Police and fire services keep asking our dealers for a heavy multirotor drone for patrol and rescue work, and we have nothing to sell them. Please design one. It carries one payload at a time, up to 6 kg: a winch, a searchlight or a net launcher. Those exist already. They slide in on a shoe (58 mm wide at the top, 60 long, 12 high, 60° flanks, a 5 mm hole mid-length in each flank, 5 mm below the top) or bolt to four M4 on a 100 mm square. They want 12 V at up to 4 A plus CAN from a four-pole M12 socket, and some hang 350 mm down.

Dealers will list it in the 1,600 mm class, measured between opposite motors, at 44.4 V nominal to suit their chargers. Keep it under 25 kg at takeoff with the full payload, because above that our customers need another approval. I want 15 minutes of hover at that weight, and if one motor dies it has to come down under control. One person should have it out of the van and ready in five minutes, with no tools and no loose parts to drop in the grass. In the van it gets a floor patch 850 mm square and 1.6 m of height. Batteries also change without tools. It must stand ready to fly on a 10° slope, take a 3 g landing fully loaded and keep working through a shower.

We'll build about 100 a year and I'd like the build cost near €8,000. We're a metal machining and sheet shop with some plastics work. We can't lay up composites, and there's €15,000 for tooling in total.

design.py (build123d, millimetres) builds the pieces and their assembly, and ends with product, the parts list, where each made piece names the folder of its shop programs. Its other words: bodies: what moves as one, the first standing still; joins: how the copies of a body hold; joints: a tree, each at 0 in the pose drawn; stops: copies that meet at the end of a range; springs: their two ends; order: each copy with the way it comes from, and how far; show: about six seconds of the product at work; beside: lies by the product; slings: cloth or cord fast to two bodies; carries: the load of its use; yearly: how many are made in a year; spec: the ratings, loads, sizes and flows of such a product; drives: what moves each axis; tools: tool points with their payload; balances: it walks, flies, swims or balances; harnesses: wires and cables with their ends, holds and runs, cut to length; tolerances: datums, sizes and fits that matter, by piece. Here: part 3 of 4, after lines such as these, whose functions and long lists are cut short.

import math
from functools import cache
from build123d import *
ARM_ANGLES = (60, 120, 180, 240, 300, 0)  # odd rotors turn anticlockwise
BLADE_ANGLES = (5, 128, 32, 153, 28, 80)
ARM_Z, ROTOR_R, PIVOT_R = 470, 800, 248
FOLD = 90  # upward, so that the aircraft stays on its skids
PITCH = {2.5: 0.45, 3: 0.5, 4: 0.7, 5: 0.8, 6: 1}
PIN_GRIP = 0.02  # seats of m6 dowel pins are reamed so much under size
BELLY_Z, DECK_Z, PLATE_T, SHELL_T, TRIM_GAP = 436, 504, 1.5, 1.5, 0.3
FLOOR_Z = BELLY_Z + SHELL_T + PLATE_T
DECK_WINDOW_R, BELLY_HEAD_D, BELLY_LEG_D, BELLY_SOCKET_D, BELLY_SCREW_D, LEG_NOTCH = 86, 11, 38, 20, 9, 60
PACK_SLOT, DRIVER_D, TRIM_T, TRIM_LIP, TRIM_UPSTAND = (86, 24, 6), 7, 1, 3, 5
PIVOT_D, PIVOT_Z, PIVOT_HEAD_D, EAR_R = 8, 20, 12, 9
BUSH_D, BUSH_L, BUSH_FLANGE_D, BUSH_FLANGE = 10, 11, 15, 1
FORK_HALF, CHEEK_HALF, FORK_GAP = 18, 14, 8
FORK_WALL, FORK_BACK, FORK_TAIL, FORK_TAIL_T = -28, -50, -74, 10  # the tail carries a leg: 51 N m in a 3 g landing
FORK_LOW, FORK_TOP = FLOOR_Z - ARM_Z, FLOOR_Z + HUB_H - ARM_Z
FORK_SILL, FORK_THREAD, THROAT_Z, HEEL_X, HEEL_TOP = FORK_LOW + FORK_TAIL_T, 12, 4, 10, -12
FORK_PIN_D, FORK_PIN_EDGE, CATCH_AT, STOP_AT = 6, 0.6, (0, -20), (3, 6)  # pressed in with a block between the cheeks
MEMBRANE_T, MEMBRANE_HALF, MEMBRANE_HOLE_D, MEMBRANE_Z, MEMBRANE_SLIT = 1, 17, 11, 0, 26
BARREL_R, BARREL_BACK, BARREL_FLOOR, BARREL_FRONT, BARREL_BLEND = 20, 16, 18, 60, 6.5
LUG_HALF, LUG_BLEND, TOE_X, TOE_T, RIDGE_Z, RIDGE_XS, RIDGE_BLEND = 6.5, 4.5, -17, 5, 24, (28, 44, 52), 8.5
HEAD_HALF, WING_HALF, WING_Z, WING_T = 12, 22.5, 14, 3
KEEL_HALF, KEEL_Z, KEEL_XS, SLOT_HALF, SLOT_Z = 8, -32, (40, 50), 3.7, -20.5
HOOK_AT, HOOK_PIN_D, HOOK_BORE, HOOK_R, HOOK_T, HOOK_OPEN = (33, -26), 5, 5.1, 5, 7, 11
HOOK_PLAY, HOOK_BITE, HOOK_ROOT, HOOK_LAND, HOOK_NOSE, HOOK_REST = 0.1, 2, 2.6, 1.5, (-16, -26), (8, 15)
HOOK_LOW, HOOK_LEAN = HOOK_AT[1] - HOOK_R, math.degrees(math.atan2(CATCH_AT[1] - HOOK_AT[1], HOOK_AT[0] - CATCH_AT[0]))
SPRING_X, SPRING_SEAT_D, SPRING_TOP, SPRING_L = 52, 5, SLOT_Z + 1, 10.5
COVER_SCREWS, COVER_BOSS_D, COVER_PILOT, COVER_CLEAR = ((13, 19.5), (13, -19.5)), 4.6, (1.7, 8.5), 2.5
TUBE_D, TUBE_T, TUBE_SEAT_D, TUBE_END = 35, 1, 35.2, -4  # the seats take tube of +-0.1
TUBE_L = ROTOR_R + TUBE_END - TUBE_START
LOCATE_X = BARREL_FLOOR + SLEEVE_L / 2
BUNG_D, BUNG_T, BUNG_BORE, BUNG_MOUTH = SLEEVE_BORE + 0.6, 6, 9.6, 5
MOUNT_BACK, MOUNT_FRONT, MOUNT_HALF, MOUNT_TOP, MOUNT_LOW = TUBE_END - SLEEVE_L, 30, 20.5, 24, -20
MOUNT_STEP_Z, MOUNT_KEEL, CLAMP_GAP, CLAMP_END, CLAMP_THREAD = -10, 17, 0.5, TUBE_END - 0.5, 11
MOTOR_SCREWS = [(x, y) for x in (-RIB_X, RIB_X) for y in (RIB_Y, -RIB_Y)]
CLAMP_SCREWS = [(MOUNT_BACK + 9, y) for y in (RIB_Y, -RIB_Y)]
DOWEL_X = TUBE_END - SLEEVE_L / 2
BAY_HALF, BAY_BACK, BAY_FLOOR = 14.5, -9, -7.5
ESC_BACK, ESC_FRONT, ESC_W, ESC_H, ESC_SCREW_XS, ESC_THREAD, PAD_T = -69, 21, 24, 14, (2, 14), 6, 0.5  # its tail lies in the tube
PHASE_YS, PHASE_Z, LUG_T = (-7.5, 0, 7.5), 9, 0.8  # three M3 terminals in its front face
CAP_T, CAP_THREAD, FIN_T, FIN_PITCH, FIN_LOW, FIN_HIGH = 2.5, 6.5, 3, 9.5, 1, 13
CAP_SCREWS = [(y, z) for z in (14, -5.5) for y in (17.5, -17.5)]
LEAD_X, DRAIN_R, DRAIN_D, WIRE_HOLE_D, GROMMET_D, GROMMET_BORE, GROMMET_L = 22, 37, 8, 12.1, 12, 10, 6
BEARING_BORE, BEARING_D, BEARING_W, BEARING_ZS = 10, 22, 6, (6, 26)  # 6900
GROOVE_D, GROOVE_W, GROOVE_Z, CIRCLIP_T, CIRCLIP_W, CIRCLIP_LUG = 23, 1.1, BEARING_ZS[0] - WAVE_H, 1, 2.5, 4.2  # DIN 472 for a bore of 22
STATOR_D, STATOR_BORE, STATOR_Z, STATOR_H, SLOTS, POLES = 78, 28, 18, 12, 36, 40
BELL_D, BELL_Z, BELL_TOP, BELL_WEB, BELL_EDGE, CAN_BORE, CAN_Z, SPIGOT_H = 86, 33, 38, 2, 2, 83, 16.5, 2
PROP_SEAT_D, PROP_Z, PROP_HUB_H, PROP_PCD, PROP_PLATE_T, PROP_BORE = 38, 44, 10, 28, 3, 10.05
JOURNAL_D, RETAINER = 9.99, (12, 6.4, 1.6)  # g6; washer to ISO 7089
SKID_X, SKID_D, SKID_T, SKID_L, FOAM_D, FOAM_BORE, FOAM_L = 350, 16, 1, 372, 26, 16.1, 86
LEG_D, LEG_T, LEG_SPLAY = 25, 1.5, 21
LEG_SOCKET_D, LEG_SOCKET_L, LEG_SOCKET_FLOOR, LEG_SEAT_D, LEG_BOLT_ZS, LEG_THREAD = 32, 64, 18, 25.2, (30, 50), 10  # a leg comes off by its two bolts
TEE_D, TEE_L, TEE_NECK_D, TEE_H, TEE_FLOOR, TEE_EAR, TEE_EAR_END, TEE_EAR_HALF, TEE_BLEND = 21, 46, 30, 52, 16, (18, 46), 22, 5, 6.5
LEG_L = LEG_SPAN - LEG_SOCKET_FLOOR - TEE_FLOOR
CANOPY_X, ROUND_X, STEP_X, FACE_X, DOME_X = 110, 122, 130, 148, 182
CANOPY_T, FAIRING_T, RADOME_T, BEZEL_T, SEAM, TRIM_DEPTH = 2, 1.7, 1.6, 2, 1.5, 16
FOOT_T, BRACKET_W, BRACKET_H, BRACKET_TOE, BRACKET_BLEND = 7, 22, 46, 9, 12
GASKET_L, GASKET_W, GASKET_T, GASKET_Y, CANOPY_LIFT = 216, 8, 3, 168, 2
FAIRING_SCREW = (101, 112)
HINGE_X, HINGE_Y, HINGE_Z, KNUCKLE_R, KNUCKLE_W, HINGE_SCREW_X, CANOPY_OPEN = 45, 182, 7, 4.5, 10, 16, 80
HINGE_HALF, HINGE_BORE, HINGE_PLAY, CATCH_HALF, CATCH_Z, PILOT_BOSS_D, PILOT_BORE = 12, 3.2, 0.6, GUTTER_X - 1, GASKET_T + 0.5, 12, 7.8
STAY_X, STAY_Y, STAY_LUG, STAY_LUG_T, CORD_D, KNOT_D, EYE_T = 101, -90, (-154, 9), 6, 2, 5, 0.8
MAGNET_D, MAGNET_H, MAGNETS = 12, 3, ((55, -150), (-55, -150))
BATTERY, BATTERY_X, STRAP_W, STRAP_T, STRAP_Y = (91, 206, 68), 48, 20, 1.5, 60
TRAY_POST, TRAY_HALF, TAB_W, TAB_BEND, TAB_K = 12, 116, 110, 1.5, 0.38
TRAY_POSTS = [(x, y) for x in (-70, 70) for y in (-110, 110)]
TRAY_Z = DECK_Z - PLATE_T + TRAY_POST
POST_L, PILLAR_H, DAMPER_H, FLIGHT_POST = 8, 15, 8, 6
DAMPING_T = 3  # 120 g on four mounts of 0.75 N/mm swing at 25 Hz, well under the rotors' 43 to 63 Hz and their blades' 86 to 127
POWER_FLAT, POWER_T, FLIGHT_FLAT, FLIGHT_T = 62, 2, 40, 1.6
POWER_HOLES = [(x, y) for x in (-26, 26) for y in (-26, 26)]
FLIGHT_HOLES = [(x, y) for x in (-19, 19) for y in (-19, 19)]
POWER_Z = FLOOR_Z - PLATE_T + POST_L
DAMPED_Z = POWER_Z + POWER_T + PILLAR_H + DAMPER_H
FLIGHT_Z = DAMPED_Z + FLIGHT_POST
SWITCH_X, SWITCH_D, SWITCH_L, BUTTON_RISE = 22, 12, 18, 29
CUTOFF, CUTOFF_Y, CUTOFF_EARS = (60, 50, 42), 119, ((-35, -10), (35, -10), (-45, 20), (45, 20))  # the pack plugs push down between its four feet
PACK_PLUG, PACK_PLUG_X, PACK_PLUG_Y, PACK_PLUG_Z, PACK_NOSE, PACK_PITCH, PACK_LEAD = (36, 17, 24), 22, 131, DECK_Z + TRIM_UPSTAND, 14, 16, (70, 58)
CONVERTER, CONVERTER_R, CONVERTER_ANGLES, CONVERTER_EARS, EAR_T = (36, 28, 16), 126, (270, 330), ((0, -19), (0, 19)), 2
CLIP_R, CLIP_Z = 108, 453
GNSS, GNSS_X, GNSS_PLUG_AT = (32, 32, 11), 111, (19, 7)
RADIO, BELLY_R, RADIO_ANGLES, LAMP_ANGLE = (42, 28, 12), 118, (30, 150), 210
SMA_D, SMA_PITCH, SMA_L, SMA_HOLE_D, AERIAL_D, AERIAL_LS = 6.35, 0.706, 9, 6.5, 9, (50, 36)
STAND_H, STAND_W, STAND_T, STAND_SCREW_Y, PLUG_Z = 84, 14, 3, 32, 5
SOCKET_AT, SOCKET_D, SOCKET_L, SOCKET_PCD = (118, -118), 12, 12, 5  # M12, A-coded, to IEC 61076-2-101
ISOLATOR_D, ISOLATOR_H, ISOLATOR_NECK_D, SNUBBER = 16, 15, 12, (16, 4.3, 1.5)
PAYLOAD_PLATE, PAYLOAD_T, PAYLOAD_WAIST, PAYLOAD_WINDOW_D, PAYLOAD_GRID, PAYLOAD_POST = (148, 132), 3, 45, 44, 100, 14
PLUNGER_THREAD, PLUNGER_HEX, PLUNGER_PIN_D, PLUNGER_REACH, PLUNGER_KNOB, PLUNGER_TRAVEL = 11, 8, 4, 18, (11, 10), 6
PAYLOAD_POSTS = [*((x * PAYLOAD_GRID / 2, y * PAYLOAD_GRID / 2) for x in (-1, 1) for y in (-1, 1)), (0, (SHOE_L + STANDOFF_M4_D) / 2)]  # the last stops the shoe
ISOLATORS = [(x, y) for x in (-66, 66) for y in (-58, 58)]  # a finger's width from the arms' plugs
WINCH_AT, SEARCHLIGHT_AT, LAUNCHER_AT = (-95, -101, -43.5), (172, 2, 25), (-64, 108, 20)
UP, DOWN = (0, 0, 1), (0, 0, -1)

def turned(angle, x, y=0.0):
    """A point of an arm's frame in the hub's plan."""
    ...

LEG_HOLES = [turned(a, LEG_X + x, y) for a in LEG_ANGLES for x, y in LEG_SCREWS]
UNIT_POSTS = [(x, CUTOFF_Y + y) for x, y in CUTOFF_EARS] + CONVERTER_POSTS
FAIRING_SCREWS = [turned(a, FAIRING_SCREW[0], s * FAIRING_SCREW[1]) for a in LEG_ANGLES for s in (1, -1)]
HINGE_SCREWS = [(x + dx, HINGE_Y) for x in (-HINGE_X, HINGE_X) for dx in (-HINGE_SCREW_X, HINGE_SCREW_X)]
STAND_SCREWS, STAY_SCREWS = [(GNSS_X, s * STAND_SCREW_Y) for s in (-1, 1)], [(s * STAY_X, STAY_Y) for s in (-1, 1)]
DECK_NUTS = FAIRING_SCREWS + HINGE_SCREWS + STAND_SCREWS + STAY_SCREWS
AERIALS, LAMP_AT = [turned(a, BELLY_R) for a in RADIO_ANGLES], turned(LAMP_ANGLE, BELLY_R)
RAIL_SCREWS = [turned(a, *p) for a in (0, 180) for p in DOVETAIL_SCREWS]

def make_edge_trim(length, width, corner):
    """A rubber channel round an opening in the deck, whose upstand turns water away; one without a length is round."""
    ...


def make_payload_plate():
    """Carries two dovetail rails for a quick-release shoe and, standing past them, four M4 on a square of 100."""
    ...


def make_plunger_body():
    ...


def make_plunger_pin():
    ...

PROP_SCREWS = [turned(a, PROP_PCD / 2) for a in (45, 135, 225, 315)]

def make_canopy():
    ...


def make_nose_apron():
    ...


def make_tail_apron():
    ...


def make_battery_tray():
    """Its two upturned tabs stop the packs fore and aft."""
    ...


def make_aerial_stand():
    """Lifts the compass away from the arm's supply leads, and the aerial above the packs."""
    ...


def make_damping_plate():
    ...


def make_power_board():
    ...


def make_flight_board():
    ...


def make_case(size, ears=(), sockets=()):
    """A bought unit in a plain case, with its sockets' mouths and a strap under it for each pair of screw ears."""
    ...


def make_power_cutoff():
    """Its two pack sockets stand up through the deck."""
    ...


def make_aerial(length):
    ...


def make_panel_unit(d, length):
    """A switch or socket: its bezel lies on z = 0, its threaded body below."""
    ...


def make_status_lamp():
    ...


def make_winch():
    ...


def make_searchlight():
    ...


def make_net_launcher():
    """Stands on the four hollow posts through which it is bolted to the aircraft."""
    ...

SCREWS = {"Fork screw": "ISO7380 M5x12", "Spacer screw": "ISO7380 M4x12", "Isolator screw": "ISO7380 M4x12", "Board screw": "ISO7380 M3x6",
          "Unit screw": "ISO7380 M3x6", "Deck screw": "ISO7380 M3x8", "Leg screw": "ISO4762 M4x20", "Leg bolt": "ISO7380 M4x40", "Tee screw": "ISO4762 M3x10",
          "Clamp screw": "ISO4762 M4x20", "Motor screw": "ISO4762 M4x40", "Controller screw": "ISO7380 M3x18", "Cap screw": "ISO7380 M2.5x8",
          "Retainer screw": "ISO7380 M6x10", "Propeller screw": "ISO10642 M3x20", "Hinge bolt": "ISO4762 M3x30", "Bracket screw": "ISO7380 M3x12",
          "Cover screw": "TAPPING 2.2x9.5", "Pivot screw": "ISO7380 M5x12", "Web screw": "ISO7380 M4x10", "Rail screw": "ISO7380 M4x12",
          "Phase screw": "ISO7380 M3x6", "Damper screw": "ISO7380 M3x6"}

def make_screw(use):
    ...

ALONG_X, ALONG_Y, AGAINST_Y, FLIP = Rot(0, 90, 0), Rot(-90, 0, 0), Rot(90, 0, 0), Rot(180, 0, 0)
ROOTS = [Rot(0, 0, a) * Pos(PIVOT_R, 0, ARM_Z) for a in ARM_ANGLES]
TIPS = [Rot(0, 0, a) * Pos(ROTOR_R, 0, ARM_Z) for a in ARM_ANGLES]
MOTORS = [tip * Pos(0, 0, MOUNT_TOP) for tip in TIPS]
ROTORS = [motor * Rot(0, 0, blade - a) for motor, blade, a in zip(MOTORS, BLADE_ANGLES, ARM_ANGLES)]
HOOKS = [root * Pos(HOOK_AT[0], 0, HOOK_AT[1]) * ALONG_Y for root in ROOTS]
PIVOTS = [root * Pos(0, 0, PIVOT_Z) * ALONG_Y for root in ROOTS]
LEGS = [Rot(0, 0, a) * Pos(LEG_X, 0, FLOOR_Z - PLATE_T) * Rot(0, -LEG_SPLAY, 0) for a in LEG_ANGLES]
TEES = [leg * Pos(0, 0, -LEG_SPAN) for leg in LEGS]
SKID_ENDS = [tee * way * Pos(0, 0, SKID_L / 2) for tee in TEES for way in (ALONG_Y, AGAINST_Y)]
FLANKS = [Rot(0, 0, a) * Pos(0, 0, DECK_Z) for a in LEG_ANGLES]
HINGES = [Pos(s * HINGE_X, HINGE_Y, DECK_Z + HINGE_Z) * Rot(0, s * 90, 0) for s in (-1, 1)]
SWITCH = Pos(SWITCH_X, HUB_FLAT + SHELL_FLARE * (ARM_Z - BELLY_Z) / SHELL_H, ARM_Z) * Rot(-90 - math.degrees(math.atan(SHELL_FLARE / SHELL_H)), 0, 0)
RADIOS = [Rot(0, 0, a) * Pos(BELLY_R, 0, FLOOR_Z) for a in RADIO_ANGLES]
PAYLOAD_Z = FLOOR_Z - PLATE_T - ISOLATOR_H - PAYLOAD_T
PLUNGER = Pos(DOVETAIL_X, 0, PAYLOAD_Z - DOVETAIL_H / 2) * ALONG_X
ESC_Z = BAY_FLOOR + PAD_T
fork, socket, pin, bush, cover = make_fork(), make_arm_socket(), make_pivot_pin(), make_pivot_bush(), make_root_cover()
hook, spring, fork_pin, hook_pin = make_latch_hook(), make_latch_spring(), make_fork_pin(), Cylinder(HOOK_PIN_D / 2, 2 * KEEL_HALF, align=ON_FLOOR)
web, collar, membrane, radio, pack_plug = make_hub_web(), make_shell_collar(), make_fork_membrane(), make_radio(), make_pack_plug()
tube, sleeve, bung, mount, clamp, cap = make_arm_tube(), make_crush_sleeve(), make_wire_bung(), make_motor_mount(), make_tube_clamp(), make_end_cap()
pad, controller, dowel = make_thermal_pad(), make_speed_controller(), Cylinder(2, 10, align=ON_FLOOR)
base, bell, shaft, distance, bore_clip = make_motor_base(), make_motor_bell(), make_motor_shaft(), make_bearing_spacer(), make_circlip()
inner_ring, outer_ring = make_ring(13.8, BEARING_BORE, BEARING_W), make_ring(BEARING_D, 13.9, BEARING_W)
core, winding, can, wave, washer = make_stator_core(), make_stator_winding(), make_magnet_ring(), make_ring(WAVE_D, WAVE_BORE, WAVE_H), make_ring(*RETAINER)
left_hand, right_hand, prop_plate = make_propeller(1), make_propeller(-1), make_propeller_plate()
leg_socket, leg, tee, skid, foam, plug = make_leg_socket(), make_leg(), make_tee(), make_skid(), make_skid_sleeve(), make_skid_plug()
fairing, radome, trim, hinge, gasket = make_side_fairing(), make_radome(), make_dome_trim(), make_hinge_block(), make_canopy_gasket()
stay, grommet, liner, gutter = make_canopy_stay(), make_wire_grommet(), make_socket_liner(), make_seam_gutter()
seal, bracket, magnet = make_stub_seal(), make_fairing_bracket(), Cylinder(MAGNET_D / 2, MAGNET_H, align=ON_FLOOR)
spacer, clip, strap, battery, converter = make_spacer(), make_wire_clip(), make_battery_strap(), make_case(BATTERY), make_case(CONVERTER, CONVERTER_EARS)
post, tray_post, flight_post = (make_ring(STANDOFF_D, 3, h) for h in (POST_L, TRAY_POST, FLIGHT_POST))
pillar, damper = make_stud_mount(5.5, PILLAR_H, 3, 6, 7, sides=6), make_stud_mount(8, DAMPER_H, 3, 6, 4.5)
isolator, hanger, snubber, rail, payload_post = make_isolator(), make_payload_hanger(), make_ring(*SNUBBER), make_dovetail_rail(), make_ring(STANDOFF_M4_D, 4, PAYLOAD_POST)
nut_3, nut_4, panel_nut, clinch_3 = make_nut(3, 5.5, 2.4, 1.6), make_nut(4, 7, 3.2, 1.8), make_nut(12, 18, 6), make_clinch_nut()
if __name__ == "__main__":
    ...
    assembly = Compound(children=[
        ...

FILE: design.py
        *[at * FLIP * Pos(0, 0, LUG_HALF) * bush for at in PIVOTS],  # Pivot bush
        *[at * cover for at in ROOTS],  # Root cover
        *[at * Pos(*p, WING_Z - WING_T) * FLIP * make_screw("Cover screw") for at in ROOTS for p in COVER_SCREWS],  # Cover screw
        *[at * socket for at in ROOTS],  # Arm socket
        *[at * Pos(LOCATE_X, 0, RIDGE_Z - 10.5) * dowel for at in ROOTS],  # Socket dowel
        *[at * Plane.XZ.location * hook for at in ROOTS],  # Latch hook
        *[at * Pos(SPRING_X, 0, SPRING_TOP - SPRING_L) * spring for at in ROOTS],  # Latch spring
        *[at * Pos(0, 0, -KEEL_HALF) * hook_pin for at in HOOKS],  # Hook pin
        *[at * Pos(BARREL_FLOOR, 0, 0) * tube for at in ROOTS],  # Arm tube
        *[at * sleeve for root, tip in zip(ROOTS, TIPS) for at in (root * Pos(BARREL_FLOOR, 0, 0) * FLIP * ALONG_X, tip * Pos(TUBE_END, 0, 0) * Rot(0, -90, 0))],  # Crush sleeve
        *[at * Pos(BARREL_FLOOR, 0, 0) * ALONG_X * bung for at in ROOTS],  # Wire bung
        *[at * Pos(HEEL_X, 0, 0) * ALONG_X * liner for at in ROOTS],  # Socket liner
        *[at * Pos(LEAD_X, 0, 0) * grommet for at in MOTORS],  # Wire grommet
        *[at * mount for at in TIPS],  # Motor mount
        *[at * clamp for at in TIPS],  # Tube clamp
        *[at * Pos(DOWEL_X, 0, MOUNT_TOP - 10.5) * dowel for at in TIPS],  # Mount dowel
        *[at * Pos(*p, MOUNT_STEP_Z) * FLIP * make_screw("Clamp screw") for at in TIPS for p in CLAMP_SCREWS],  # Clamp screw
        *[at * Pos(*p, MOUNT_STEP_Z) * FLIP * make_screw("Motor screw") for at in TIPS for p in MOTOR_SCREWS],  # Motor screw
        *[at * Pos(0, 0, BAY_FLOOR) * pad for at in TIPS],  # Thermal pad
        *[at * Pos(0, 0, ESC_Z) * controller for at in TIPS],  # Speed controller
        *[at * Pos(ESC_FRONT + LUG_T, y, ESC_Z + PHASE_Z) * ALONG_X * make_screw("Phase screw") for at in TIPS for y in PHASE_YS],  # Phase screw
        *[at * Pos(x, 0, MOUNT_LOW) * FLIP * make_screw("Controller screw") for at in TIPS for x in ESC_SCREW_XS],  # Controller screw
        *[at * Plane.YZ.offset(MOUNT_FRONT).location * cap for at in TIPS],  # End cap
        *[at * Pos(MOUNT_FRONT + CAP_T, *p) * ALONG_X * make_screw("Cap screw") for at in TIPS for p in CAP_SCREWS],  # Cap screw
        *[at * base for at in MOTORS],  # Motor base
        *[at * Pos(0, 0, z) * outer_ring for at in MOTORS for z in BEARING_ZS],  # Bearing outer ring
        *[at * Pos(0, 0, z) * inner_ring for at in MOTORS for z in BEARING_ZS],  # Bearing inner ring
        *[at * Pos(0, 0, BEARING_ZS[0] + BEARING_W) * distance for at in MOTORS],  # Bearing spacer
        *[at * Pos(0, 0, GROOVE_Z - CIRCLIP_T) * bore_clip for at in MOTORS],  # Bearing circlip
        *[at * Pos(0, 0, STATOR_Z) * core for at in MOTORS],  # Stator core
        *[at * Pos(0, 0, STATOR_Z) * winding for at in MOTORS],  # Stator winding
        *[at * Pos(0, 0, CAN_Z) * can for at in ROTORS],  # Magnet ring
        *[at * bell for at in ROTORS],  # Motor bell
        *[at * shaft for at in ROTORS],  # Motor shaft
        *[at * Pos(0, 0, GROOVE_Z) * wave for at in MOTORS],  # Wave washer
        *[at * Pos(0, 0, BEARING_ZS[0] - RETAINER[2]) * washer for at in ROTORS],  # Retainer washer
        *[at * Pos(0, 0, BEARING_ZS[0] - RETAINER[2]) * FLIP * make_screw("Retainer screw") for at in ROTORS],  # Retainer screw
        *[at * Pos(0, 0, PROP_Z) * left_hand for at in ROTORS[0::2]],  # Propeller CCW
        *[at * Pos(0, 0, PROP_Z) * right_hand for at in ROTORS[1::2]],  # Propeller CW
        *[at * Pos(0, 0, PROP_Z + PROP_HUB_H) * prop_plate for at in ROTORS],  # Propeller plate
        *[at * Pos(*p, PROP_Z + PROP_HUB_H + PROP_PLATE_T) * make_screw("Propeller screw") for at in ROTORS for p in PROP_SCREWS],  # Propeller screw
        *[at * leg_socket for at in LEGS],  # Leg socket
        *[Pos(*p, FLOOR_Z + FORK_TAIL_T) * make_screw("Leg screw") for p in LEG_HOLES],  # Leg screw
        *[at * Pos(LEG_SOCKET_D / 2, 0, -z) * ALONG_X * make_screw("Leg bolt") for at in LEGS for z in LEG_BOLT_ZS],  # Leg bolt
        *[at * Pos(-LEG_SOCKET_D / 2, 0, -z) * Rot(0, -90, 0) * nut_4 for at in LEGS for z in LEG_BOLT_ZS],  # Leg nut
        *[at * Pos(0, 0, TEE_FLOOR) * leg for at in TEES],  # Leg
        *[at * tee for at in TEES],  # Tee
        *[at * Pos(TEE_EAR[0], TEE_EAR_HALF - 0.5, TEE_EAR[1]) * ALONG_Y * make_screw("Tee screw") for at in TEES],  # Tee screw
        *[at * Pos(0, -SKID_L / 2, 0) * ALONG_Y * skid for at in TEES],  # Skid
        *[at * Pos(0, 0, -FOAM_L) * foam for at in SKID_ENDS],  # Skid sleeve
        *[at * plug for at in SKID_ENDS],  # Skid plug
        Pos(0, 0, DECK_Z) * make_canopy(),  # Canopy-1
        Pos(0, 0, DECK_Z) * make_nose_apron(),  # Nose apron-1
        Pos(0, 0, DECK_Z) * make_tail_apron(),  # Tail apron-1
        *[at * fairing for at in FLANKS],  # Side fairing
        *[at * gutter for at in FLANKS],  # Seam gutter
        *[at * Pos(FAIRING_SCREW[0], s * FAIRING_SCREW[1]) * bracket for at in FLANKS for s in (1, -1)],  # Fairing bracket
        *[at * radome for at in FLANKS],  # Radome
        *[at * Plane.YZ.offset(FACE_X - BEZEL_T).location * trim for at in FLANKS],  # Dome trim
        *[Pos(x, HINGE_Y, DECK_Z) * hinge for x in (-HINGE_X, HINGE_X)],  # Hinge block

        *[at * Pos(0, 0, HINGE_HALF) * make_screw("Hinge bolt") for at in HINGES],  # Hinge bolt
        *[at * FLIP * Pos(0, 0, HINGE_HALF) * Rot(0, 0, 30) * nut_3 for at in HINGES],  # Hinge nut
        *[Pos(0, y, DECK_Z) * gasket for y in (-GASKET_Y, GASKET_Y)],  # Canopy gasket
        *[Pos(*p, DECK_Z + z) * magnet for z in (0, MAGNET_H) for p in MAGNETS],  # Catch magnet
        *[Pos(*p, DECK_Z - PLATE_T) * FLIP * clinch_3 for p in DECK_NUTS],  # Deck nut
        *[Pos(*p, DECK_Z + FOOT_T) * make_screw("Bracket screw") for p in FAIRING_SCREWS],  # Bracket screw
        *[Pos(*p, DECK_Z + EAR_T) * make_screw("Deck screw") for p in HINGE_SCREWS],  # Deck screw
        *[Pos(*p, TRAY_Z + PLATE_T) * make_screw("Deck screw") for p in TRAY_POSTS],  # Deck screw
        *[Pos(*p, DECK_Z + STAND_T) * make_screw("Deck screw") for p in STAND_SCREWS],  # Deck screw
        *[Pos(*p, DECK_Z + EYE_T) * make_screw("Deck screw") for p in STAY_SCREWS],  # Deck screw
        *[Pos(x, 0, DECK_Z) * stay for x, _ in STAY_SCREWS],  # Canopy stay
        Pos(0, 0, DECK_Z - PLATE_T) * make_edge_trim(0, 0, DECK_WINDOW_R),  # Window grommet-1
        Pos(0, PACK_PLUG_Y, DECK_Z - PLATE_T) * make_edge_trim(*PACK_SLOT),  # Slot grommet-1
        *[Pos(*p, DECK_Z - PLATE_T) * tray_post for p in TRAY_POSTS],  # Tray standoff
        Pos(0, 0, TRAY_Z) * make_battery_tray(),  # Battery tray-1
        *[Pos(x, 0, TRAY_Z + PLATE_T) * battery for x in (-BATTERY_X, BATTERY_X)],  # Battery
        *[Pos(x, PACK_PLUG_Y, PACK_PLUG_Z) * pack_plug for x in (-PACK_PLUG_X, PACK_PLUG_X)],  # Pack plug
        *[Pos(x, y, TRAY_Z + (PLATE_T + BATTERY[2]) / 2) * strap for x in (-BATTERY_X, BATTERY_X) for y in (-STRAP_Y, STRAP_Y)],  # Battery strap
        *[Pos(*p, FLOOR_Z - PLATE_T) * post for p in POWER_HOLES + UNIT_POSTS],  # Floor standoff
        Pos(0, 0, POWER_Z) * make_power_board(),  # Power board-1
        *[Pos(*p, POWER_Z + POWER_T) * pillar for p in POWER_HOLES],  # Pillar
        *[Pos(*p, DAMPED_Z - DAMPER_H) * damper for p in POWER_HOLES],  # Damper
        Pos(0, 0, DAMPED_Z) * make_damping_plate(),  # Damping plate-1
        *[Pos(*p, DAMPED_Z) * flight_post for p in FLIGHT_HOLES],  # Board standoff
        Pos(0, 0, FLIGHT_Z) * make_flight_board(),  # Flight board-1
        *[Pos(*p, DAMPED_Z + DAMPING_T) * make_screw("Damper screw") for p in POWER_HOLES],  # Damper screw
        *[Pos(*p, FLIGHT_Z + FLIGHT_T) * make_screw("Board screw") for p in FLIGHT_HOLES],  # Board screw
        Pos(0, CUTOFF_Y, POWER_Z) * make_power_cutoff(),  # Power cutoff-1
        Rot(0, 0, CONVERTER_ANGLES[0]) * Pos(CONVERTER_R, 0, POWER_Z) * converter,  # Avionics converter-1
        Rot(0, 0, CONVERTER_ANGLES[1]) * Pos(CONVERTER_R, 0, POWER_Z) * converter,  # Payload converter-1
        *[Pos(*p, POWER_Z + EAR_T) * make_screw("Unit screw") for p in UNIT_POSTS],  # Unit screw
        *[Rot(0, 0, a) * Pos(CLIP_R, 0, FLOOR_Z) * clip for a in ARM_ANGLES],  # Wire clip
        Pos(GNSS_X, 0, DECK_Z) * make_aerial_stand(),  # Aerial stand-1
        Pos(GNSS_X, 0, DECK_Z + STAND_H) * make_case(GNSS, sockets=[(0, GNSS[1] / 2, PLUG_Z)]),  # Satellite receiver-1
        RADIOS[0] * radio,  # Telemetry radio-1
        Pos(*AERIALS[0], FLOOR_Z - PLATE_T) * make_aerial(AERIAL_LS[0]),  # Telemetry aerial-1
        RADIOS[1] * radio,  # Control receiver-1
        Pos(*AERIALS[1], FLOOR_Z - PLATE_T) * make_aerial(AERIAL_LS[1]),  # Control aerial-1
        SWITCH * make_panel_unit(SWITCH_D, SWITCH_L),  # Arming switch-1
        Pos(*SOCKET_AT, FLOOR_Z - PLATE_T) * FLIP * make_panel_unit(SOCKET_D, SOCKET_L),  # Payload socket-1
        Pos(*LAMP_AT, FLOOR_Z - PLATE_T) * FLIP * make_status_lamp(),  # Status lamp-1
        *[at * panel_nut for at in (SWITCH * Pos(0, 0, -SHELL_T) * FLIP, Pos(*SOCKET_AT, FLOOR_Z), Pos(*LAMP_AT, FLOOR_Z))],  # Panel nut
        *[Pos(*p, FLOOR_Z - PLATE_T / 2) * side * isolator for side in (FLIP, Pos()) for p in ISOLATORS],  # Isolator
        *[Pos(*p, PAYLOAD_Z + PAYLOAD_T) * hanger for p in ISOLATORS],  # Payload hanger
        *[Pos(*p, FLOOR_Z + ISOLATOR_H) * snubber for p in ISOLATORS],  # Isolator washer
        Pos(0, 0, PAYLOAD_Z) * make_payload_plate(),  # Payload plate-1
        *[Pos(*p, PAYLOAD_Z + PAYLOAD_T) * FLIP * payload_post for p in PAYLOAD_POSTS],  # Payload standoff
        *[Rot(0, 0, a) * Pos(0, 0, PAYLOAD_Z) * rail for a in (0, 180)],  # Dovetail rail
        *[Pos(*p, PAYLOAD_Z + PAYLOAD_T) * make_screw("Rail screw") for p in RAIL_SCREWS],  # Rail screw
        PLUNGER * make_plunger_body(),  # Plunger body-1
        PLUNGER * make_plunger_pin(),  # Plunger pin-1
        *[Pos(*p, PAYLOAD_Z) * FLIP * make_screw("Isolator screw") for p in ISOLATORS],  # Isolator screw
        *[Pos(*p, FLOOR_Z + ISOLATOR_H + SNUBBER[2]) * make_screw("Isolator screw") for p in ISOLATORS],  # Isolator screw
        Pos(*WINCH_AT[:2]) * Rot(0, 0, WINCH_AT[2]) * make_winch(),  # Winch payload-1
        Pos(*SEARCHLIGHT_AT[:2]) * Rot(0, 0, SEARCHLIGHT_AT[2]) * make_searchlight(),  # Searchlight payload-1
        Pos(*LAUNCHER_AT[:2]) * Rot(0, 0, LAUNCHER_AT[2]) * make_net_launcher(),  # Launcher payload-1
    ])


# ---------------------------------------------------------------- product

def copies(name, first, last=None):
    return [f"{name}-{n}" for n in range(first, (last or first) + 1)]


def share(name, k, each=1):
    """The copies that belong to arm or leg k."""
    return copies(name, (k - 1) * each + 1, k * each)


def spot(place, x=0.0, y=0.0, z=0.0):
    return [round(v, 3) for v in (place * Pos(x, y, z)).position]


def heading(place, x, y, z):
    return [round(v, 6) for v in (place * Pos(x, y, z)).position - place.position]


def put(names, way=UP, travel=40):
    return {"put": [names] if isinstance(names, str) else names, "from": list(way), "travel": travel}


def thread(d, start, end, male=False, pitch=None):
    return {"male": male, "d": d, "pitch": pitch or PITCH[d], "from": list(start), "to": list(end)}


def unit(name, grams, finish="black plastic", **more):
    return {"bought": name, "grams": grams, "finish": finish, **more}


def carbon_tube(d, wall, length):
    """Stock tube, which comes from its maker cut to length and with its cross holes."""
    return unit(f"roll-wrapped carbon fibre tube {d} x {d - 2 * wall:g}, {length:.0f} long", round(math.pi * (d - wall) * wall * length * 1.55e-3), CARBON, material="carbon fibre")


def stud_threads(d, height, stud, socket):
    return [thread(d, (0, 0, 0), (0, 0, -stud), male=True), thread(d, (0, 0, height), (0, 0, height - socket))]


def propeller(k):
    return f"Propeller {'CCW' if k % 2 else 'CW'}-{(k + 1) // 2}"


ARMS = range(1, 7)
AL, STAINLESS = "aluminium 6061-T6", "stainless steel 303"
BLACK, CARBON, GLOSS, WHITE = "black anodised", "#232426 paint", "#0b0b0d paint", "#f2f2f0 plastic"
MADE = {"Lower plate": (AL, BLACK), "Deck": (AL, BLACK), "Hub shell": ("ABS", "#0b0b0d plastic"), "Spacer": (AL, "aluminium"),
        "Fork": (AL, BLACK), "Pivot pin": (STAINLESS, "stainless steel"), "Root cover": ("ASA", WHITE), "Arm socket": (AL, BLACK),
        "Latch hook": ("stainless steel 420", "blackened steel"), "Latch spring": ("stainless steel 304", "stainless steel"),
        "Crush sleeve": (AL, "aluminium"), "Wire bung": ("rubber EPDM", "black rubber"), "Wire grommet": ("silicone", "black rubber"),
        "Motor mount": (AL, BLACK), "Tube clamp": (AL, BLACK), "Thermal pad": ("silicone", "grey rubber"), "End cap": (AL, BLACK),
        "Motor base": (AL, BLACK), "Bearing spacer": (AL, "aluminium"), "Motor bell": (AL, BLACK), "Motor shaft": (STAINLESS, "stainless steel"),
        "Propeller plate": (AL, "aluminium"), "Leg socket": (AL, BLACK), "Tee": (AL, BLACK),
        "Skid sleeve": ("foam", "#d9664f plastic"), "Canopy": ("ABS", GLOSS), "Side fairing": ("ASA", WHITE),
        "Dome trim": ("ASA", WHITE), "Nose apron": ("PA12", GLOSS), "Tail apron": ("PA12", GLOSS),
        "Radome": ("ASA", "#0b0b0d plastic"), "Fairing bracket": ("PA12", "black plastic"), "Aerial stand": ("PA12", "black plastic"),
        "Hinge block": ("PA12", "black plastic"), "Canopy gasket": ("foam", "black rubber"), "Stub seal": ("foam", "black rubber"),
        "Battery tray": ("aluminium 5052-H32", BLACK), "Damping plate": ("steel DC01", "zinc steel"), "Payload plate": (AL, BLACK),
        "Hub web": ("aluminium 5052-H32", BLACK), "Shell collar": (AL, BLACK), "Fork membrane": ("rubber EPDM", "black rubber"),
        "Seam gutter": ("PA12", "black plastic"), "Socket liner": ("silicone", "black rubber"), "Payload hanger": (AL, "aluminium"), "Dovetail rail": (AL, BLACK),
        "Power board": ("FR4", "green plastic"), "Flight board": ("FR4", "green plastic")}
STANDARD = {"Hook pin": f"ISO2338 {HOOK_PIN_D}x{2 * KEEL_HALF}", "Socket dowel": "ISO2338 4x10",
            "Mount dowel": "ISO2338 4x10", "Hinge nut": "ISO10511 M3", "Bearing outer ring": "BEARING 6900", "Bearing inner ring": "BEARING 6900",
            "Leg nut": "ISO10511 M4", "Retainer washer": "ISO7089 M6", "Panel nut": "ISO4035 M12x1",
            "Catch magnet": "MAGNET 12x3", "Deck nut": "CLINCH M3", "Payload standoff": f"STANDOFF M4x{PAYLOAD_POST}", "Tray standoff": f"STANDOFF M3x{TRAY_POST}",
            "Floor standoff": f"STANDOFF M3x{POST_L}", "Board standoff": f"STANDOFF M3x{FLIGHT_POST}"}
MOTOR_KIT = "frameless outer-rotor brushless motor 7812, 36 slots 40 poles, 100 rpm/V, 48 V 1500 W"
INDEX_PLUNGER = "spring-loaded index plunger M6, pin 4, stroke 6"
SMA_SOCKET = [thread(SMA_D, (0, 0, 0), (0, 0, -SMA_L), True, SMA_PITCH)]
SMA_PLUG = [thread(SMA_D, (0, 0, 0), (0, 0, -SMA_L), False, SMA_PITCH)]
PIECES = {
    **{name: {"folder": name.lower().replace(" ", "_"), "material": material, "finish": finish} for name, (material, finish) in MADE.items()},
    **{name: {"bought": size, "finish": "stainless steel"} for name, size in SCREWS.items()},
    **{name: {"bought": size} for name, size in STANDARD.items()},
    **{name: {"bought": SCREWS[name], "finish": "blackened steel"} for name in ("Fork screw", "Clamp screw", "Motor screw", "Leg bolt", "Tee screw")},
    "Arm tube": carbon_tube(TUBE_D, TUBE_T, TUBE_L), "Leg": carbon_tube(LEG_D, LEG_T, LEG_L), "Skid": carbon_tube(SKID_D, SKID_T, SKID_L),
    **dict.fromkeys(("Catch pin", "Stop pin"), unit(f"hardened stainless dowel pin ISO 8734 {FORK_PIN_D} m6 x {2 * CHEEK_HALF}, C1, 460 to 560 HV", 6, "stainless steel",
                                                    material="stainless steel 420")),
    "Disc spring": unit("disc spring DIN 2093 15 x 5.2 x 0.7, free height 1.1, 800 N at 0.8", 0.9, "stainless steel"),
    "Friction washer": unit("phenolic fibre friction washer 8.2 x 18 x 1.5", 0.4, "brown plastic", material="phenolic laminate"),
    "Bearing circlip": unit("circlip DIN 472 22x1", 1, "stainless steel", flexible=True),
    "Wave washer": unit("wave washer 16.8 x 21.8 for a bore of 22, free height 2.8, 60 N at 1.6", 0.4, "stainless steel"),
    "Pivot bush": unit("flanged sintered bronze bush 8x10x12", 3, "bronze", material="sintered bronze"),
    "Stator core": unit(MOTOR_KIT, 150, "steel"),
    "Stator winding": unit(MOTOR_KIT, 70, "copper"),
    "Magnet ring": unit(MOTOR_KIT, 88, "#141416 paint"),
    "Speed controller": unit("potted in-tube brushless speed controller 60 A, 12 cells", 60,
                             threads=[*(thread(3, (x, 0, 0), (x, 0, ESC_THREAD)) for x in ESC_SCREW_XS),
                                      *(thread(3, (ESC_FRONT, y, PHASE_Z), (ESC_FRONT - ESC_THREAD, y, PHASE_Z)) for y in PHASE_YS)]),
    "Propeller CCW": unit("carbon propeller 29 x 9.5, anticlockwise", 90, CARBON),
    "Propeller CW": unit("carbon propeller 29 x 9.5, clockwise", 90, CARBON),
    "Canopy stay": unit("polyester cord 2 mm with a crimped M3 eye, knotted at 400", 2, material="fabric"),
    "Window grommet": unit("rubber edge trim with a lip of 5 for 1.5 mm sheet, 540 long", 9, "black rubber", material="rubber"),
    "Slot grommet": unit("rubber edge trim with a lip of 5 for 1.5 mm sheet, 210 long", 3, "black rubber", material="rubber"),
    "Skid plug": unit("ribbed end plug for tube 16 x 1", 2),
    "Battery": unit("lithium polymer pack 22.2 V 22 Ah with protection and thermistor", 2600, "dark grey plastic"),
    "Pack plug": unit("keyed two-pole spark-free battery plug, 100 V 180 A", 30),
    "Battery strap": unit("hook-and-loop strap 20 x 400", 8, "red plastic", material="fabric"),
    "Pillar": unit("nylon hexagon pillar M3 x 15, male and female", 0.6, threads=stud_threads(3, PILLAR_H, 6, 7)),
    "Damper": unit("silicone gel vibration mount 8 x 8, 0.75 N/mm, M3 male and female", 2, "blue rubber", threads=stud_threads(3, DAMPER_H, 6, 4.5)),
    "Isolator": unit("half of a two-piece rubber vibration bush 16 x 15, bore 8, 40 Shore A", 3, "black rubber", material="rubber EPDM"),
    "Isolator washer": unit("large washer 4.3 x 16 x 1.5", 2.2, "stainless steel"),
    "Plunger body": unit(INDEX_PLUNGER, 5, "stainless steel", threads=[thread(6, (0, 0, 0), (0, 0, -PLUNGER_THREAD), male=True)]),
    "Plunger pin": unit(INDEX_PLUNGER, 4),
    "Power cutoff": unit("self-latching solid-state battery cut-off 60 V, 300 A peak, with 120 A slow fuse, series link, precharge, current sensor and 5 V button input", 220, "aluminium"),
    "Avionics converter": unit("DC converter 60 V to 5 V, limited to 1.5 A", 30, "aluminium"),
    "Payload converter": unit("DC converter 60 V to 12 V 4 A", 30, "aluminium"),
    "Wire clip": unit("self-adhesive nylon snap-in cable clip 9.5", 1.5, "white plastic"),
    "Satellite receiver": unit("GNSS receiver with compass, 5 V", 32),
    "Telemetry radio": unit("telemetry radio 900 MHz with SMA socket, 5 V", 20, threads=SMA_SOCKET),
    "Telemetry aerial": unit("stub aerial 900 MHz, SMA", 7, threads=SMA_PLUG),
    "Control receiver": unit("S.BUS control receiver 2.4 GHz with SMA socket, 5 V", 14, threads=SMA_SOCKET),
    "Control aerial": unit("stub aerial 2.4 GHz, SMA", 5, threads=SMA_PLUG),
    "Status lamp": unit("sealed RGB LED status lamp M12 with serial input, 5 V 0.5 W", 8, "white plastic", threads=[thread(12, (0, 0, 0), (0, 0, -SOCKET_L), True, 1)]),
    "Arming switch": unit("sealed momentary push switch M12, 60 V 1 A", 9, "stainless steel", threads=[thread(12, (0, 0, 0), (0, 0, -SWITCH_L), True, 1)]),
    "Payload socket": unit("sealed panel socket M12, 4 poles, 60 V 4 A", 9, "stainless steel", threads=[thread(12, (0, 0, 0), (0, 0, -SOCKET_L), True, 1)]),
    "Winch payload": unit("winch payload", 1200, CARBON, prop=True),
    "Searchlight payload": unit("searchlight payload", 1800, CARBON, prop=True),
    "Launcher payload": unit("net launcher payload", 1400, CARBON, prop=True),
}
ON_ARM = {"Arm socket": 1, "Pivot bush": 1, "Socket dowel": 1, "Hook pin": 1, "Latch spring": 1, "Arm tube": 1, "Crush sleeve": 2, "Wire bung": 1, "Wire grommet": 1,
          "Motor mount": 1, "Tube clamp": 1, "Mount dowel": 1, "Clamp screw": 2, "Motor screw": 4, "Thermal pad": 1, "Speed controller": 1,
          "Controller screw": 2, "End cap": 1, "Cap screw": 4, "Motor base": 1, "Bearing outer ring": 2, "Wave washer": 1, "Bearing circlip": 1,
          "Stator core": 1, "Stator winding": 1, "Friction washer": 1, "Socket liner": 1, "Phase screw": 3, "Root cover": 1, "Cover screw": 2}
ON_ROTOR = {"Motor bell": 1, "Magnet ring": 1, "Motor shaft": 1, "Bearing inner ring": 2, "Bearing spacer": 1, "Retainer washer": 1, "Retainer screw": 1,
            "Propeller plate": 1, "Propeller screw": 4}
# The latch shuts only if catch pin, hook pin and tooth keep their places from the heel and the socket's back; the tooth is gauged after hardening
LATCH_POSITION, TOOTH_PLACE, HEEL_Y = 0.05, 0.05, (FORK_GAP + HEAD_HALF) / 2
TOOTH_AT = Vector(CATCH_AT) + turned(-HOOK_LEAN, -FORK_PIN_D / 2 - HOOK_PLAY)
LATCH_BORES = {"Fork": [((0, HEEL_Y, PIVOT_Z), PIVOT_D)] + [((CATCH_AT[0], s * HEEL_Y, CATCH_AT[1]), FORK_PIN_D - PIN_GRIP) for s in (1, -1)],
               "Arm socket": [((0, 0, PIVOT_Z), BUSH_D)] + [((HOOK_AT[0], s * LUG_HALF, HOOK_AT[1]), HOOK_PIN_D - PIN_GRIP) for s in (1, -1)]}
LATCH_FEATURES = {name: [{"at": list(at), "d": d, "size": "H7", "position": LATCH_POSITION} for at, d in bores] for name, bores in LATCH_BORES.items()}
TOLERANCES = {
    "Fork": {"datums": [[FORK_BACK, 0, FORK_LOW], [HEEL_X, HEEL_Y, CATCH_AT[1]], [0, FORK_GAP, 0]], "features": LATCH_FEATURES["Fork"]},
    "Arm socket": {"datums": [[HEEL_X, HEEL_Y, CATCH_AT[1]], [BUSH_D / 2, 0, PIVOT_Z], [-EAR_R, LUG_HALF, PIVOT_Z + TOE_T]], "features": LATCH_FEATURES["Arm socket"]},
    "Latch hook": {"datums": [[HOOK_REST[1], HOOK_AT[1], HOOK_T / 2], [HOOK_AT[0] + HOOK_BORE / 2, HOOK_AT[1], 0], [sum(HOOK_REST) / 2, SLOT_Z, 0]],
                   "features": [{"at": [round(v, 2) for v in TOOTH_AT], "place": TOOTH_PLACE}]},
}
BLADES_IN_LINE = [(a - blade + 90) % 180 - 90 for a, blade in zip(ARM_ANGLES, BLADE_ANGLES)]  # the turn that lays each propeller along its arm


def arm_bodies(k):
    arm, rotor = ([c for name, each in table.items() for c in share(name, k, each)] for table in (ON_ARM, ON_ROTOR))
    return {f"arm {k}": arm, f"rotor {k}": [*rotor, propeller(k)], f"latch {k}": [f"Latch hook-{k}"]}


def arm_joins(k):
    joins = [[f"{a}-{k}", f"{b}-{k}", how] for a, b, how in (
        ("Arm tube", "Arm socket", "glue"),  # toughened epoxy, which also keeps the carbon off the aluminium
        ("Arm tube", "Tube clamp", "clamp"), ("Mount dowel", "Motor mount", "press"), ("Socket dowel", "Arm socket", "press"),
        ("Catch pin", "Fork", "press"), ("Stop pin", "Fork", "press"), ("Hook pin", "Arm socket", "press"), ("Pivot bush", "Arm socket", "press"),
        ("Retainer screw", "Motor shaft", "glue"), ("Pivot screw", "Pivot pin", "glue"),  # thread locker, which a key undoes
        ("Stator core", "Motor base", "glue"), ("Magnet ring", "Motor bell", "glue"), ("Motor shaft", "Motor bell", "press"),
        ("Friction washer", "Arm socket", "glue"), ("Socket liner", "Arm socket", "glue"), ("Fork membrane", "Fork", "glue"), ("Wire grommet", "Motor base", "glue"))]
    for name, seat in (("Crush sleeve", "Arm tube"), ("Stub seal", "Fork")):
        joins += [[c, f"{seat}-{k}", "glue"] for c in share(name, k, 2)]
    joins.append([f"Bearing outer ring-{2 * k}", f"Motor base-{k}", "press"])
    return [*joins, [f"Wire bung-{k}", f"Crush sleeve-{2 * k - 1}", "press"], [f"Wire clip-{k}", "Lower plate-1", "glue"]]


def arm_joints(k):
    """With its blades in line and its button pressed an arm is raised, and stays upright by the pivot's friction. Lowered, it latches by itself."""
    root = ROOTS[k - 1]
    across = heading(root, 0, -1, 0)
    return [{"name": f"fold {k}", "type": "hinge", "on": "hub", "moves": f"arm {k}", "at": spot(PIVOTS[k - 1]), "axis": across, "range": [0, FOLD],
             "after": {f"latch {k}": HOOK_OPEN, f"rotor {k}": BLADES_IN_LINE[k - 1]}, "holds_by": [f"Latch hook-{k}", f"Catch pin-{k}"]},
            {"name": f"latch {k}", "type": "hinge", "on": f"arm {k}", "moves": f"latch {k}", "at": spot(HOOKS[k - 1]), "axis": across, "range": [0, HOOK_OPEN]},
            {"name": f"rotor {k}", "type": "hinge", "on": f"arm {k}", "moves": f"rotor {k}", "at": spot(MOTORS[k - 1], z=STATOR_Z), "axis": UP}]


def arm_stops(k):
    return [{"joint": f"{joint} {k}", "at": at, "between": [f"Arm socket-{k}", f"{other}-{k}"]} for joint, at, other in (
        ("fold", 0, "Fork"), ("fold", FOLD, "Stop pin"), ("latch", 0, "Latch hook"), ("latch", HOOK_OPEN, "Latch hook"))]


def fork_steps(k):
    steps = [{"put": [f"Fork-{k}"]}, put([f"Catch pin-{k}", f"Stop pin-{k}"], heading(ROOTS[k - 1], 0, -1, 0))]
    return [{"group": f"fork {k}", "steps": steps}, put(f"@fork {k}"), put(share("Fork screw", k, 2), DOWN)]


def side_screws(name, k):
    """Two screws into each side of fork k."""
    screws = share(name, k, 4)
    return [put(screws[:2], heading(ROOTS[k - 1], 0, 1, 0), 20), put(screws[2:], heading(ROOTS[k - 1], 0, -1, 0), 20)]


def arm_steps(k):
    """Bell, motor and tube are built aside, the bell being balanced before it goes on; the finished arm is pinned into its fork."""
    out, inward, left, right = (heading(ROOTS[k - 1], *way) for way in ((1, 0, 0), (-1, 0, 0), (0, 1, 0), (0, -1, 0)))
    first, second = 2 * k - 1, 2 * k
    bell = [{"put": [f"Motor bell-{k}"]}, put(f"Motor shaft-{k}", UP, 50), put(f"Magnet ring-{k}", DOWN)]
    motor = [{"put": [f"Motor base-{k}"]}, put([f"Bearing outer ring-{second}", f"Bearing inner ring-{second}"], DOWN), put(f"Bearing spacer-{k}", DOWN),
             put([f"Bearing outer ring-{first}", f"Bearing inner ring-{first}"], DOWN), put(f"Wave washer-{k}", DOWN), put(f"Bearing circlip-{k}", DOWN),
             put(f"Wire grommet-{k}", DOWN), put([f"Stator core-{k}", f"Stator winding-{k}"]), {"group": f"bell {k}", "steps": bell}, put(f"@bell {k}"),
             put(f"Retainer washer-{k}", DOWN), put(f"Retainer screw-{k}", DOWN)]
    socket = [{"put": [f"Arm socket-{k}"]}, put(f"Pivot bush-{k}", right), put(f"Friction washer-{k}", left), put(f"Socket liner-{k}", out, 60)]
    arm = [{"put": [f"Arm tube-{k}"]}, put(f"Crush sleeve-{first}", inward, 50), put(f"Crush sleeve-{second}", out, 50),
           put(f"Motor mount-{k}", UP, 60), put(f"Mount dowel-{k}"), put(f"Tube clamp-{k}", DOWN), put(share("Clamp screw", k, 2), DOWN, 50),
           put(f"Thermal pad-{k}"), put(f"Speed controller-{k}", out, 110), put(share("Controller screw", k, 2), DOWN), put(f"Wire bung-{k}", inward),
           {"group": f"socket {k}", "steps": socket}, put(f"@socket {k}", inward, 70), put(f"Socket dowel-{k}"),
           {"group": f"motor {k}", "steps": motor}, put(f"@motor {k}"), put(share("Motor screw", k, 4), DOWN, 70), put(share("Phase screw", k, 3), out),
           put(f"End cap-{k}", out), put(share("Cap screw", k, 4), out)]
    return [{"group": f"arm {k}", "steps": arm}, put(f"@arm {k}", out, 160), put(f"Pivot pin-{k}", right, 60), put(f"Disc spring-{k}", left, 20), put(f"Pivot screw-{k}", left, 20),
            {"group": f"hook {k}", "steps": [{"put": [f"Latch hook-{k}"]}, put(f"Latch spring-{k}")]},
            put(f"@hook {k}", heading(ROOTS[k - 1] * Rot(0, HOOK_LEAN, 0), *DOWN), 16), put(f"Hook pin-{k}", left)]


def cover_steps(k):
    return [put(f"Root cover-{k}", UP, 80), put(share("Cover screw", k, 2), DOWN, 60)]


def leg_steps(k):
    up, out, inward, left, right = (heading(LEGS[k - 1], *way) for way in (UP, (1, 0, 0), (-1, 0, 0), (0, 1, 0), (0, -1, 0)))
    steps = [{"put": [f"Tee-{k}"]}, put(f"Skid-{k}", left, 220)]
    for n, way in ((2 * k - 1, left), (2 * k, right)):
        steps += [put(f"Skid sleeve-{n}", way, 100), put(f"Skid plug-{n}", way)]
    steps += [put(f"Leg-{k}", up, 50), put(f"Tee screw-{k}", left),
              put(f"Leg socket-{k}", up, 60), put(share("Leg bolt", k, 2), out, 50), put(share("Leg nut", k, 2), inward)]
    return [{"group": f"leg {k}", "steps": steps}, put(f"@leg {k}", DOWN), put(share("Leg screw", k, 4), UP, 80)]


def flank_steps(k):
    out = heading(FLANKS[k - 1], 1, 0, 0)
    steps = [{"put": [f"Side fairing-{k}"]}, put(f"Radome-{k}", out, 60), put(f"Dome trim-{k}", out, 60),
             put([*share("Fairing bracket", k, 2), f"Seam gutter-{k}"], heading(FLANKS[k - 1], -1, 0, 0))]
    return [{"group": f"flank {k}", "steps": steps}, put(f"@flank {k}"), put(share("Bracket screw", k, 2), UP, 140)]


ORDER = [
    {"put": ["Lower plate-1"]}, put(copies("Floor standoff", 1, len(POWER_HOLES + UNIT_POSTS)), DOWN), *[step for k in ARMS for step in fork_steps(k)],
    put(copies("Hub web", 1, 6), UP, 70), *[step for k in ARMS for step in side_screws("Web screw", k)],
    put(["Payload socket-1", "Status lamp-1"], DOWN), put(copies("Panel nut", 2, 3)),
    put("Hub shell-1", DOWN, 80), put(copies("Spacer", 1, 6), UP, 70), put(copies("Shell collar", 1, 6), DOWN), put(copies("Spacer screw", 1, 6), DOWN),
    put("Arming switch-1", heading(SWITCH, *UP)), {"put": ["Panel nut-1"], "path": [heading(SWITCH, 0, 0, -22), [0, 0, 60]]},
    put(copies("Stub seal", 1, 12), UP, 70), put(copies("Isolator", 1, 4), DOWN), put(copies("Isolator", 5, 8), UP, 70),
    {"group": "payload plate", "steps": [{"put": ["Payload plate-1"]}, put(copies("Payload standoff", 1, 5)), put(copies("Dovetail rail", 1, 2), DOWN), put(copies("Rail screw", 1, 4)),
                                         put(["Plunger body-1", "Plunger pin-1"], (1, 0, 0), 60), put(copies("Payload hanger", 1, 4)), put(copies("Isolator screw", 1, 4), DOWN)]},
    put("@payload plate", DOWN), put(copies("Isolator washer", 1, 4), UP, 70), put(copies("Isolator screw", 5, 8), UP, 70),
    *leg_steps(1), *leg_steps(2), put(copies("Fork membrane", 1, 6), UP, 70),
    put(copies("Wire clip", 1, 6), UP, 70), put("Power board-1", UP, 70), put(copies("Pillar", 1, 4), UP, 70), put(copies("Damper", 1, 4), UP, 70),
    put(["Power cutoff-1", "Avionics converter-1", "Payload converter-1"], UP, 70), put(copies("Unit screw", 1, len(UNIT_POSTS)), UP, 70),
    put(["Telemetry radio-1", "Control receiver-1"], UP, 70), put(["Telemetry aerial-1", "Control aerial-1"], DOWN),
    {"group": "damping plate", "steps": [{"put": ["Damping plate-1"]}, put(copies("Board standoff", 1, 4), DOWN)]},
    put("@damping plate"), put(copies("Damper screw", 1, 4)), put("Flight board-1"), put(copies("Board screw", 1, 4)),
    {"group": "deck", "steps": [{"put": ["Deck-1"]}, put(copies("Deck nut", 1, 12) + copies("Tray standoff", 1, 4), DOWN), put(["Window grommet-1", "Slot grommet-1"]),
                                put(copies("Canopy gasket", 1, 2) + copies("Catch magnet", 1, 2) + copies("Hinge block", 1, 2)), put(copies("Deck screw", 1, 4))]},
    put("@deck"), put(copies("Fork screw", 13, 24) + copies("Spacer screw", 7, 12)),
    *[step for k in ARMS for step in arm_steps(k)],  # the hub is a closed box by now; the arms are plugged in through the deck's window
    put("Aerial stand-1"), put(copies("Deck screw", 9, 10), UP, 90), put("Satellite receiver-1"),
    *[step for k in ARMS for step in cover_steps(k)], *flank_steps(1), *flank_steps(2),
    put(copies("Canopy stay", 1, 2), UP, 140), put(copies("Deck screw", 11, 12), UP, 140),  # their knots are tied once the canopy is on and open
    {"put": ["Battery tray-1"], "path": [[0, 0, 30], [0, -260, 0]]}, put(copies("Deck screw", 5, 8), UP, 140),
    put(copies("Battery", 1, 2), UP, 140), {"put": copies("Battery strap", 1, 4), "in_place": "threaded"}, put(copies("Pack plug", 1, 2)),
    {"group": "canopy", "steps": [{"put": ["Canopy-1"]}, put(["Nose apron-1", "Tail apron-1"], DOWN), put(copies("Catch magnet", 3, 4), DOWN)]},
    put("@canopy", UP, 150), put("Hinge bolt-1", (-1, 0, 0), 32), put("Hinge nut-1", (1, 0, 0), 20), put("Hinge bolt-2", (1, 0, 0), 32), put("Hinge nut-2", (-1, 0, 0), 20),
    put([propeller(k) for k in ARMS]), put(copies("Propeller plate", 1, 6)), put(copies("Propeller screw", 1, 24)),
    put("Launcher payload-1", (0, 1, 0), 300), put("Searchlight payload-1", (0, -1, 0), 400), put("Winch payload-1", (0, -1, 0), 300),
]


# ---------------------------------------------------------------- wiring
# 44.4 V: two packs, each on one keyed two-pole plug > cut-off with series link and 120 A slow fuse > power board, all in 4 AWG;
#   55 A in hover at 24 kg, 102 A with all motors at their rating, 192 A for seconds
#   a press on the arming switch (5 V from the cut-off) latches it on; holding the switch for 2 s, or TRIP driven high by the flight board, opens it;
#   an open switch or lead changes nothing
#   each speed controller: 35 A fuse F1 to F6, XT60 J1 to J6 (pin 1 is minus), 12 AWG, 9 A in hover, 32 A for seconds;
#   throttle from the flight board's J1 to J6; ring lugs from its stator; the sense of rotation is set in the controller
# 5 V, 1 A: fuse F7 > avionics converter > flight board > satellite receiver, telemetry radio, control receiver, status lamp; 3.3 V is made on the flight board
# 12 V, 4 A: fuse F8 > payload converter > belly socket (pin 1 plus, pin 3 minus), with CAN from the flight board (pin 2 high, pin 4 low)
# The motors have no brake and no encoder.

MOTOR_AMPS, XT_PINS = 17, (2, 1)  # at the rated torque; plus and minus as moulded on XT30 and XT60
MARKED = "a sleeve behind each plug bears its socket's number, and each socket faces the unit that it serves"
POWER_PLUGS = {**{f"J{k}": a for k, a in zip(ARMS, ARM_ANGLES)}, "J7": CONVERTER_ANGLES[0], "J8": CONVERTER_ANGLES[1]}
# The 5 V inlet is the only JST PH; JST GH sockets of one size have supply and ground on the same pins
FLIGHT_PLUGS = {**{f"J{k}": (a, (f"PWM{k}", "GND")) for k, a in zip(ARMS, ARM_ANGLES)},
                "J7": (270, ("+5V", "GND")), "J8": (330, ("+5V", "CANH", "CANL", "GND")), "J9": (90, ("TRIP", "GND", "VOLTS", "AMPS", "GND")),
                "J10": (None, ("+5V", "GNSS_TX", "GNSS_RX", "SCL", "SDA", "GND")),  # upright, under the deck's window
                "J11": (RADIO_ANGLES[0], ("+5V", "TELEM_TX", "TELEM_RX", "GND")), "J12": (RADIO_ANGLES[1], ("+5V", "SBUS", "GND")), "J13": (LAMP_ANGLE, ("+5V", "BEACON", "GND"))}


def wire_end(copy, by, place, at, out, row=(0, 1, 0), **more):
    return {"on": copy, "by": by, "at": spot(place, *at), "out": heading(place, *out), "row": heading(place, *row), **more}


def supply_pair(a, b, gauge, amps, plus="VBAT", minus="GND", pins=(1, 2)):
    return [[net, f"{a}.{pin}", f"{b}.{pin}", f"AWG{gauge} {colour} silicone", amps] for net, pin, colour in zip((plus, minus), pins, ("red", "black"))]


def lead(name, after, a, b, way, wires):
    return {"name": name, "after": after, "ends": {"a": a, "b": b}, "runs": [way if isinstance(way, dict) else ["a", *way, "b"]], "wires": wires}


def signal_lead(name, after, ref, far, way):
    colours = iter(("white", "yellow", "green", "blue"))
    wires = [[net, f"a.{pin}", f"b.{pin}", f"AWG26 {'red' if net == '+5V' else 'black' if net == 'GND' else next(colours)} silicone", 0.8 if ref == "J7" else 0.2]
             for pin, net in enumerate(FLIGHT_PLUGS[ref][1], 1)]
    return lead(name, after, {"board": "Flight board-1", "ref": ref, "keyed": MARKED}, far, {"via": ["a", *way, "b"], "cover": "twisted"}, wires)

def arm_harnesses(k):
    """The controller's leads end in their plugs, which pass tube, socket and fork: an arm comes off without solder."""
    root, tip, hub, esc = ROOTS[k - 1], TIPS[k - 1], Rot(0, 0, ARM_ANGLES[k - 1]), f"Speed controller-{k}"
    supply = {"name": f"Arm {k}", "after": f"Pivot screw-{k}",
              "ends": {"power": {"board": "Power board-1", "ref": f"J{k}", "keyed": MARKED},
                       "throttle": {"board": "Flight board-1", "ref": f"J{k}", "keyed": MARKED},
                       "esc": wire_end(esc, "lead", tip, (ESC_BACK, 0, ESC_Z + ESC_H / 2), (-1, 0, 0), pitch=5)},
              "holds": {"clip": {"by": f"Wire clip-{k}", "at": spot(hub, CLIP_R, 0, CLIP_Z), "along": heading(hub, 1, 0, 0)},
                        "bung": {"by": f"Wire bung-{k}", "at": spot(root, BARREL_FLOOR + BUNG_T / 2), "along": heading(hub, 1, 0, 0)}},
              "runs": [["power", 28, "clip"], {"via": ["throttle", 75, "clip"], "cover": "twisted"},
                       {"via": ["clip", 196, spot(hub, 152, 0, ARM_Z + 20), spot(root, FORK_BACK, 0, MEMBRANE_Z), spot(root, -EAR_R, 0, -5), "bung"], "cover": "braid"},
                       {"via": ["bung", 463, "esc"], "cover": "braid"}],
              "wires": [*supply_pair("power", "esc", 12, MOTOR_AMPS, f"VARM{k}", pins=XT_PINS),
                        [f"PWM{k}", "throttle.1", "esc.3", "AWG26 white silicone", 0.01], ["GND", "throttle.2", "esc.4", "AWG26 black silicone", 0.01]]}
    lugs = wire_end(esc, "ring M3", tip, (ESC_FRONT, 0, ESC_Z + PHASE_Z), UP, (1, 0, 0), pins={str(pin): spot(tip, ESC_FRONT, y, ESC_Z + PHASE_Z) for pin, y in enumerate(PHASE_YS, 1)})
    phases = lead(f"Phases {k}", f"Motor screw-{4 * k}", wire_end(f"Stator core-{k}", "lead", tip, (LEAD_X, 0, MOUNT_TOP + STATOR_Z), DOWN, pitch=3.7), lugs, [30],
                  [[phase, f"a.{pin}", f"b.{pin}", f"AWG14 {colour} silicone", MOTOR_AMPS] for pin, (phase, colour) in enumerate(zip("UVW", ("yellow", "blue", "orange")), 1)])
    return [supply, phases]


def pack_lead(k, side):
    nets = (("VBAT", "MID"), ("MID", "GND"))[k - 1]
    pack = wire_end(f"Battery-{k}", "lead", Pos(), (side * PACK_LEAD[0], BATTERY[1] / 2, TRAY_Z + PACK_LEAD[1]), (0, 1, 0), (1, 0, 0), pitch=10)
    plug = wire_end("Power cutoff-1", "bullet", Pos(), (side * PACK_PLUG_X, PACK_PLUG_Y, PACK_PLUG_Z + PACK_PLUG[2]), UP, (1, 0, 0), drawn=f"Pack plug-{k}",
                    pitch=PACK_PITCH, amps=180, mm2=25, keyed="both poles are in one keyed housing, and either pack may take either socket")
    return lead(f"Battery {k}", f"Pack plug-{k}", pack, plug, [92], supply_pair("a", "b", 4, 6 * MOTOR_AMPS, *nets))


def payload_harness():
    """Supply and CAN meet at the belly socket, each wire on a pin of its own."""
    cups = {str(pin): spot(SOCKET_BACK, *turned(angle, SOCKET_PCD / 2)) for pin, angle in enumerate((45, 135, 225, 315), 1)}
    return {"name": "Payload socket", "after": IN_HUB,
            "ends": {"converter": wire_end("Payload converter-1", "lead", CONVERTERS[1], (12, -6, CONVERTER[2]), UP, (1, 0, 0), pitch=3),
                     "can": {"board": "Flight board-1", "ref": "J8", "keyed": MARKED},
                     "socket": wire_end("Payload socket-1", "solder", SOCKET_BACK, (0, 0, 0), UP, pins=cups)},
            "runs": [["converter", 80, spot(SOCKET_BACK, 0, 22, 32), "socket"], {"via": ["can", 145, spot(SOCKET_BACK, -25, 25, 30), "socket"], "cover": "twisted"}],
            "wires": [["+12V", "converter.1", "socket.1", "AWG20 red silicone", 4], ["GND", "converter.2", "socket.3", "AWG20 black silicone", 4],
                      ["CANH", "can.2", "socket.2", "AWG26 white silicone", 0.2], ["CANL", "can.3", "socket.4", "AWG26 yellow silicone", 0.2]]}


CUTOFF_FRONT, CUTOFF_REAR = (Pos(0, CUTOFF_Y + s * CUTOFF[1] / 2, POWER_Z) for s in (-1, 1))
CONVERTERS = [Rot(0, 0, a) * Pos(CONVERTER_R, 0, POWER_Z) for a in CONVERTER_ANGLES]
SOCKET_BACK = Pos(*SOCKET_AT, FLOOR_Z - PLATE_T + SOCKET_L)
IN_HUB, ON_DECK = "Board screw-4", "Satellite receiver-1"
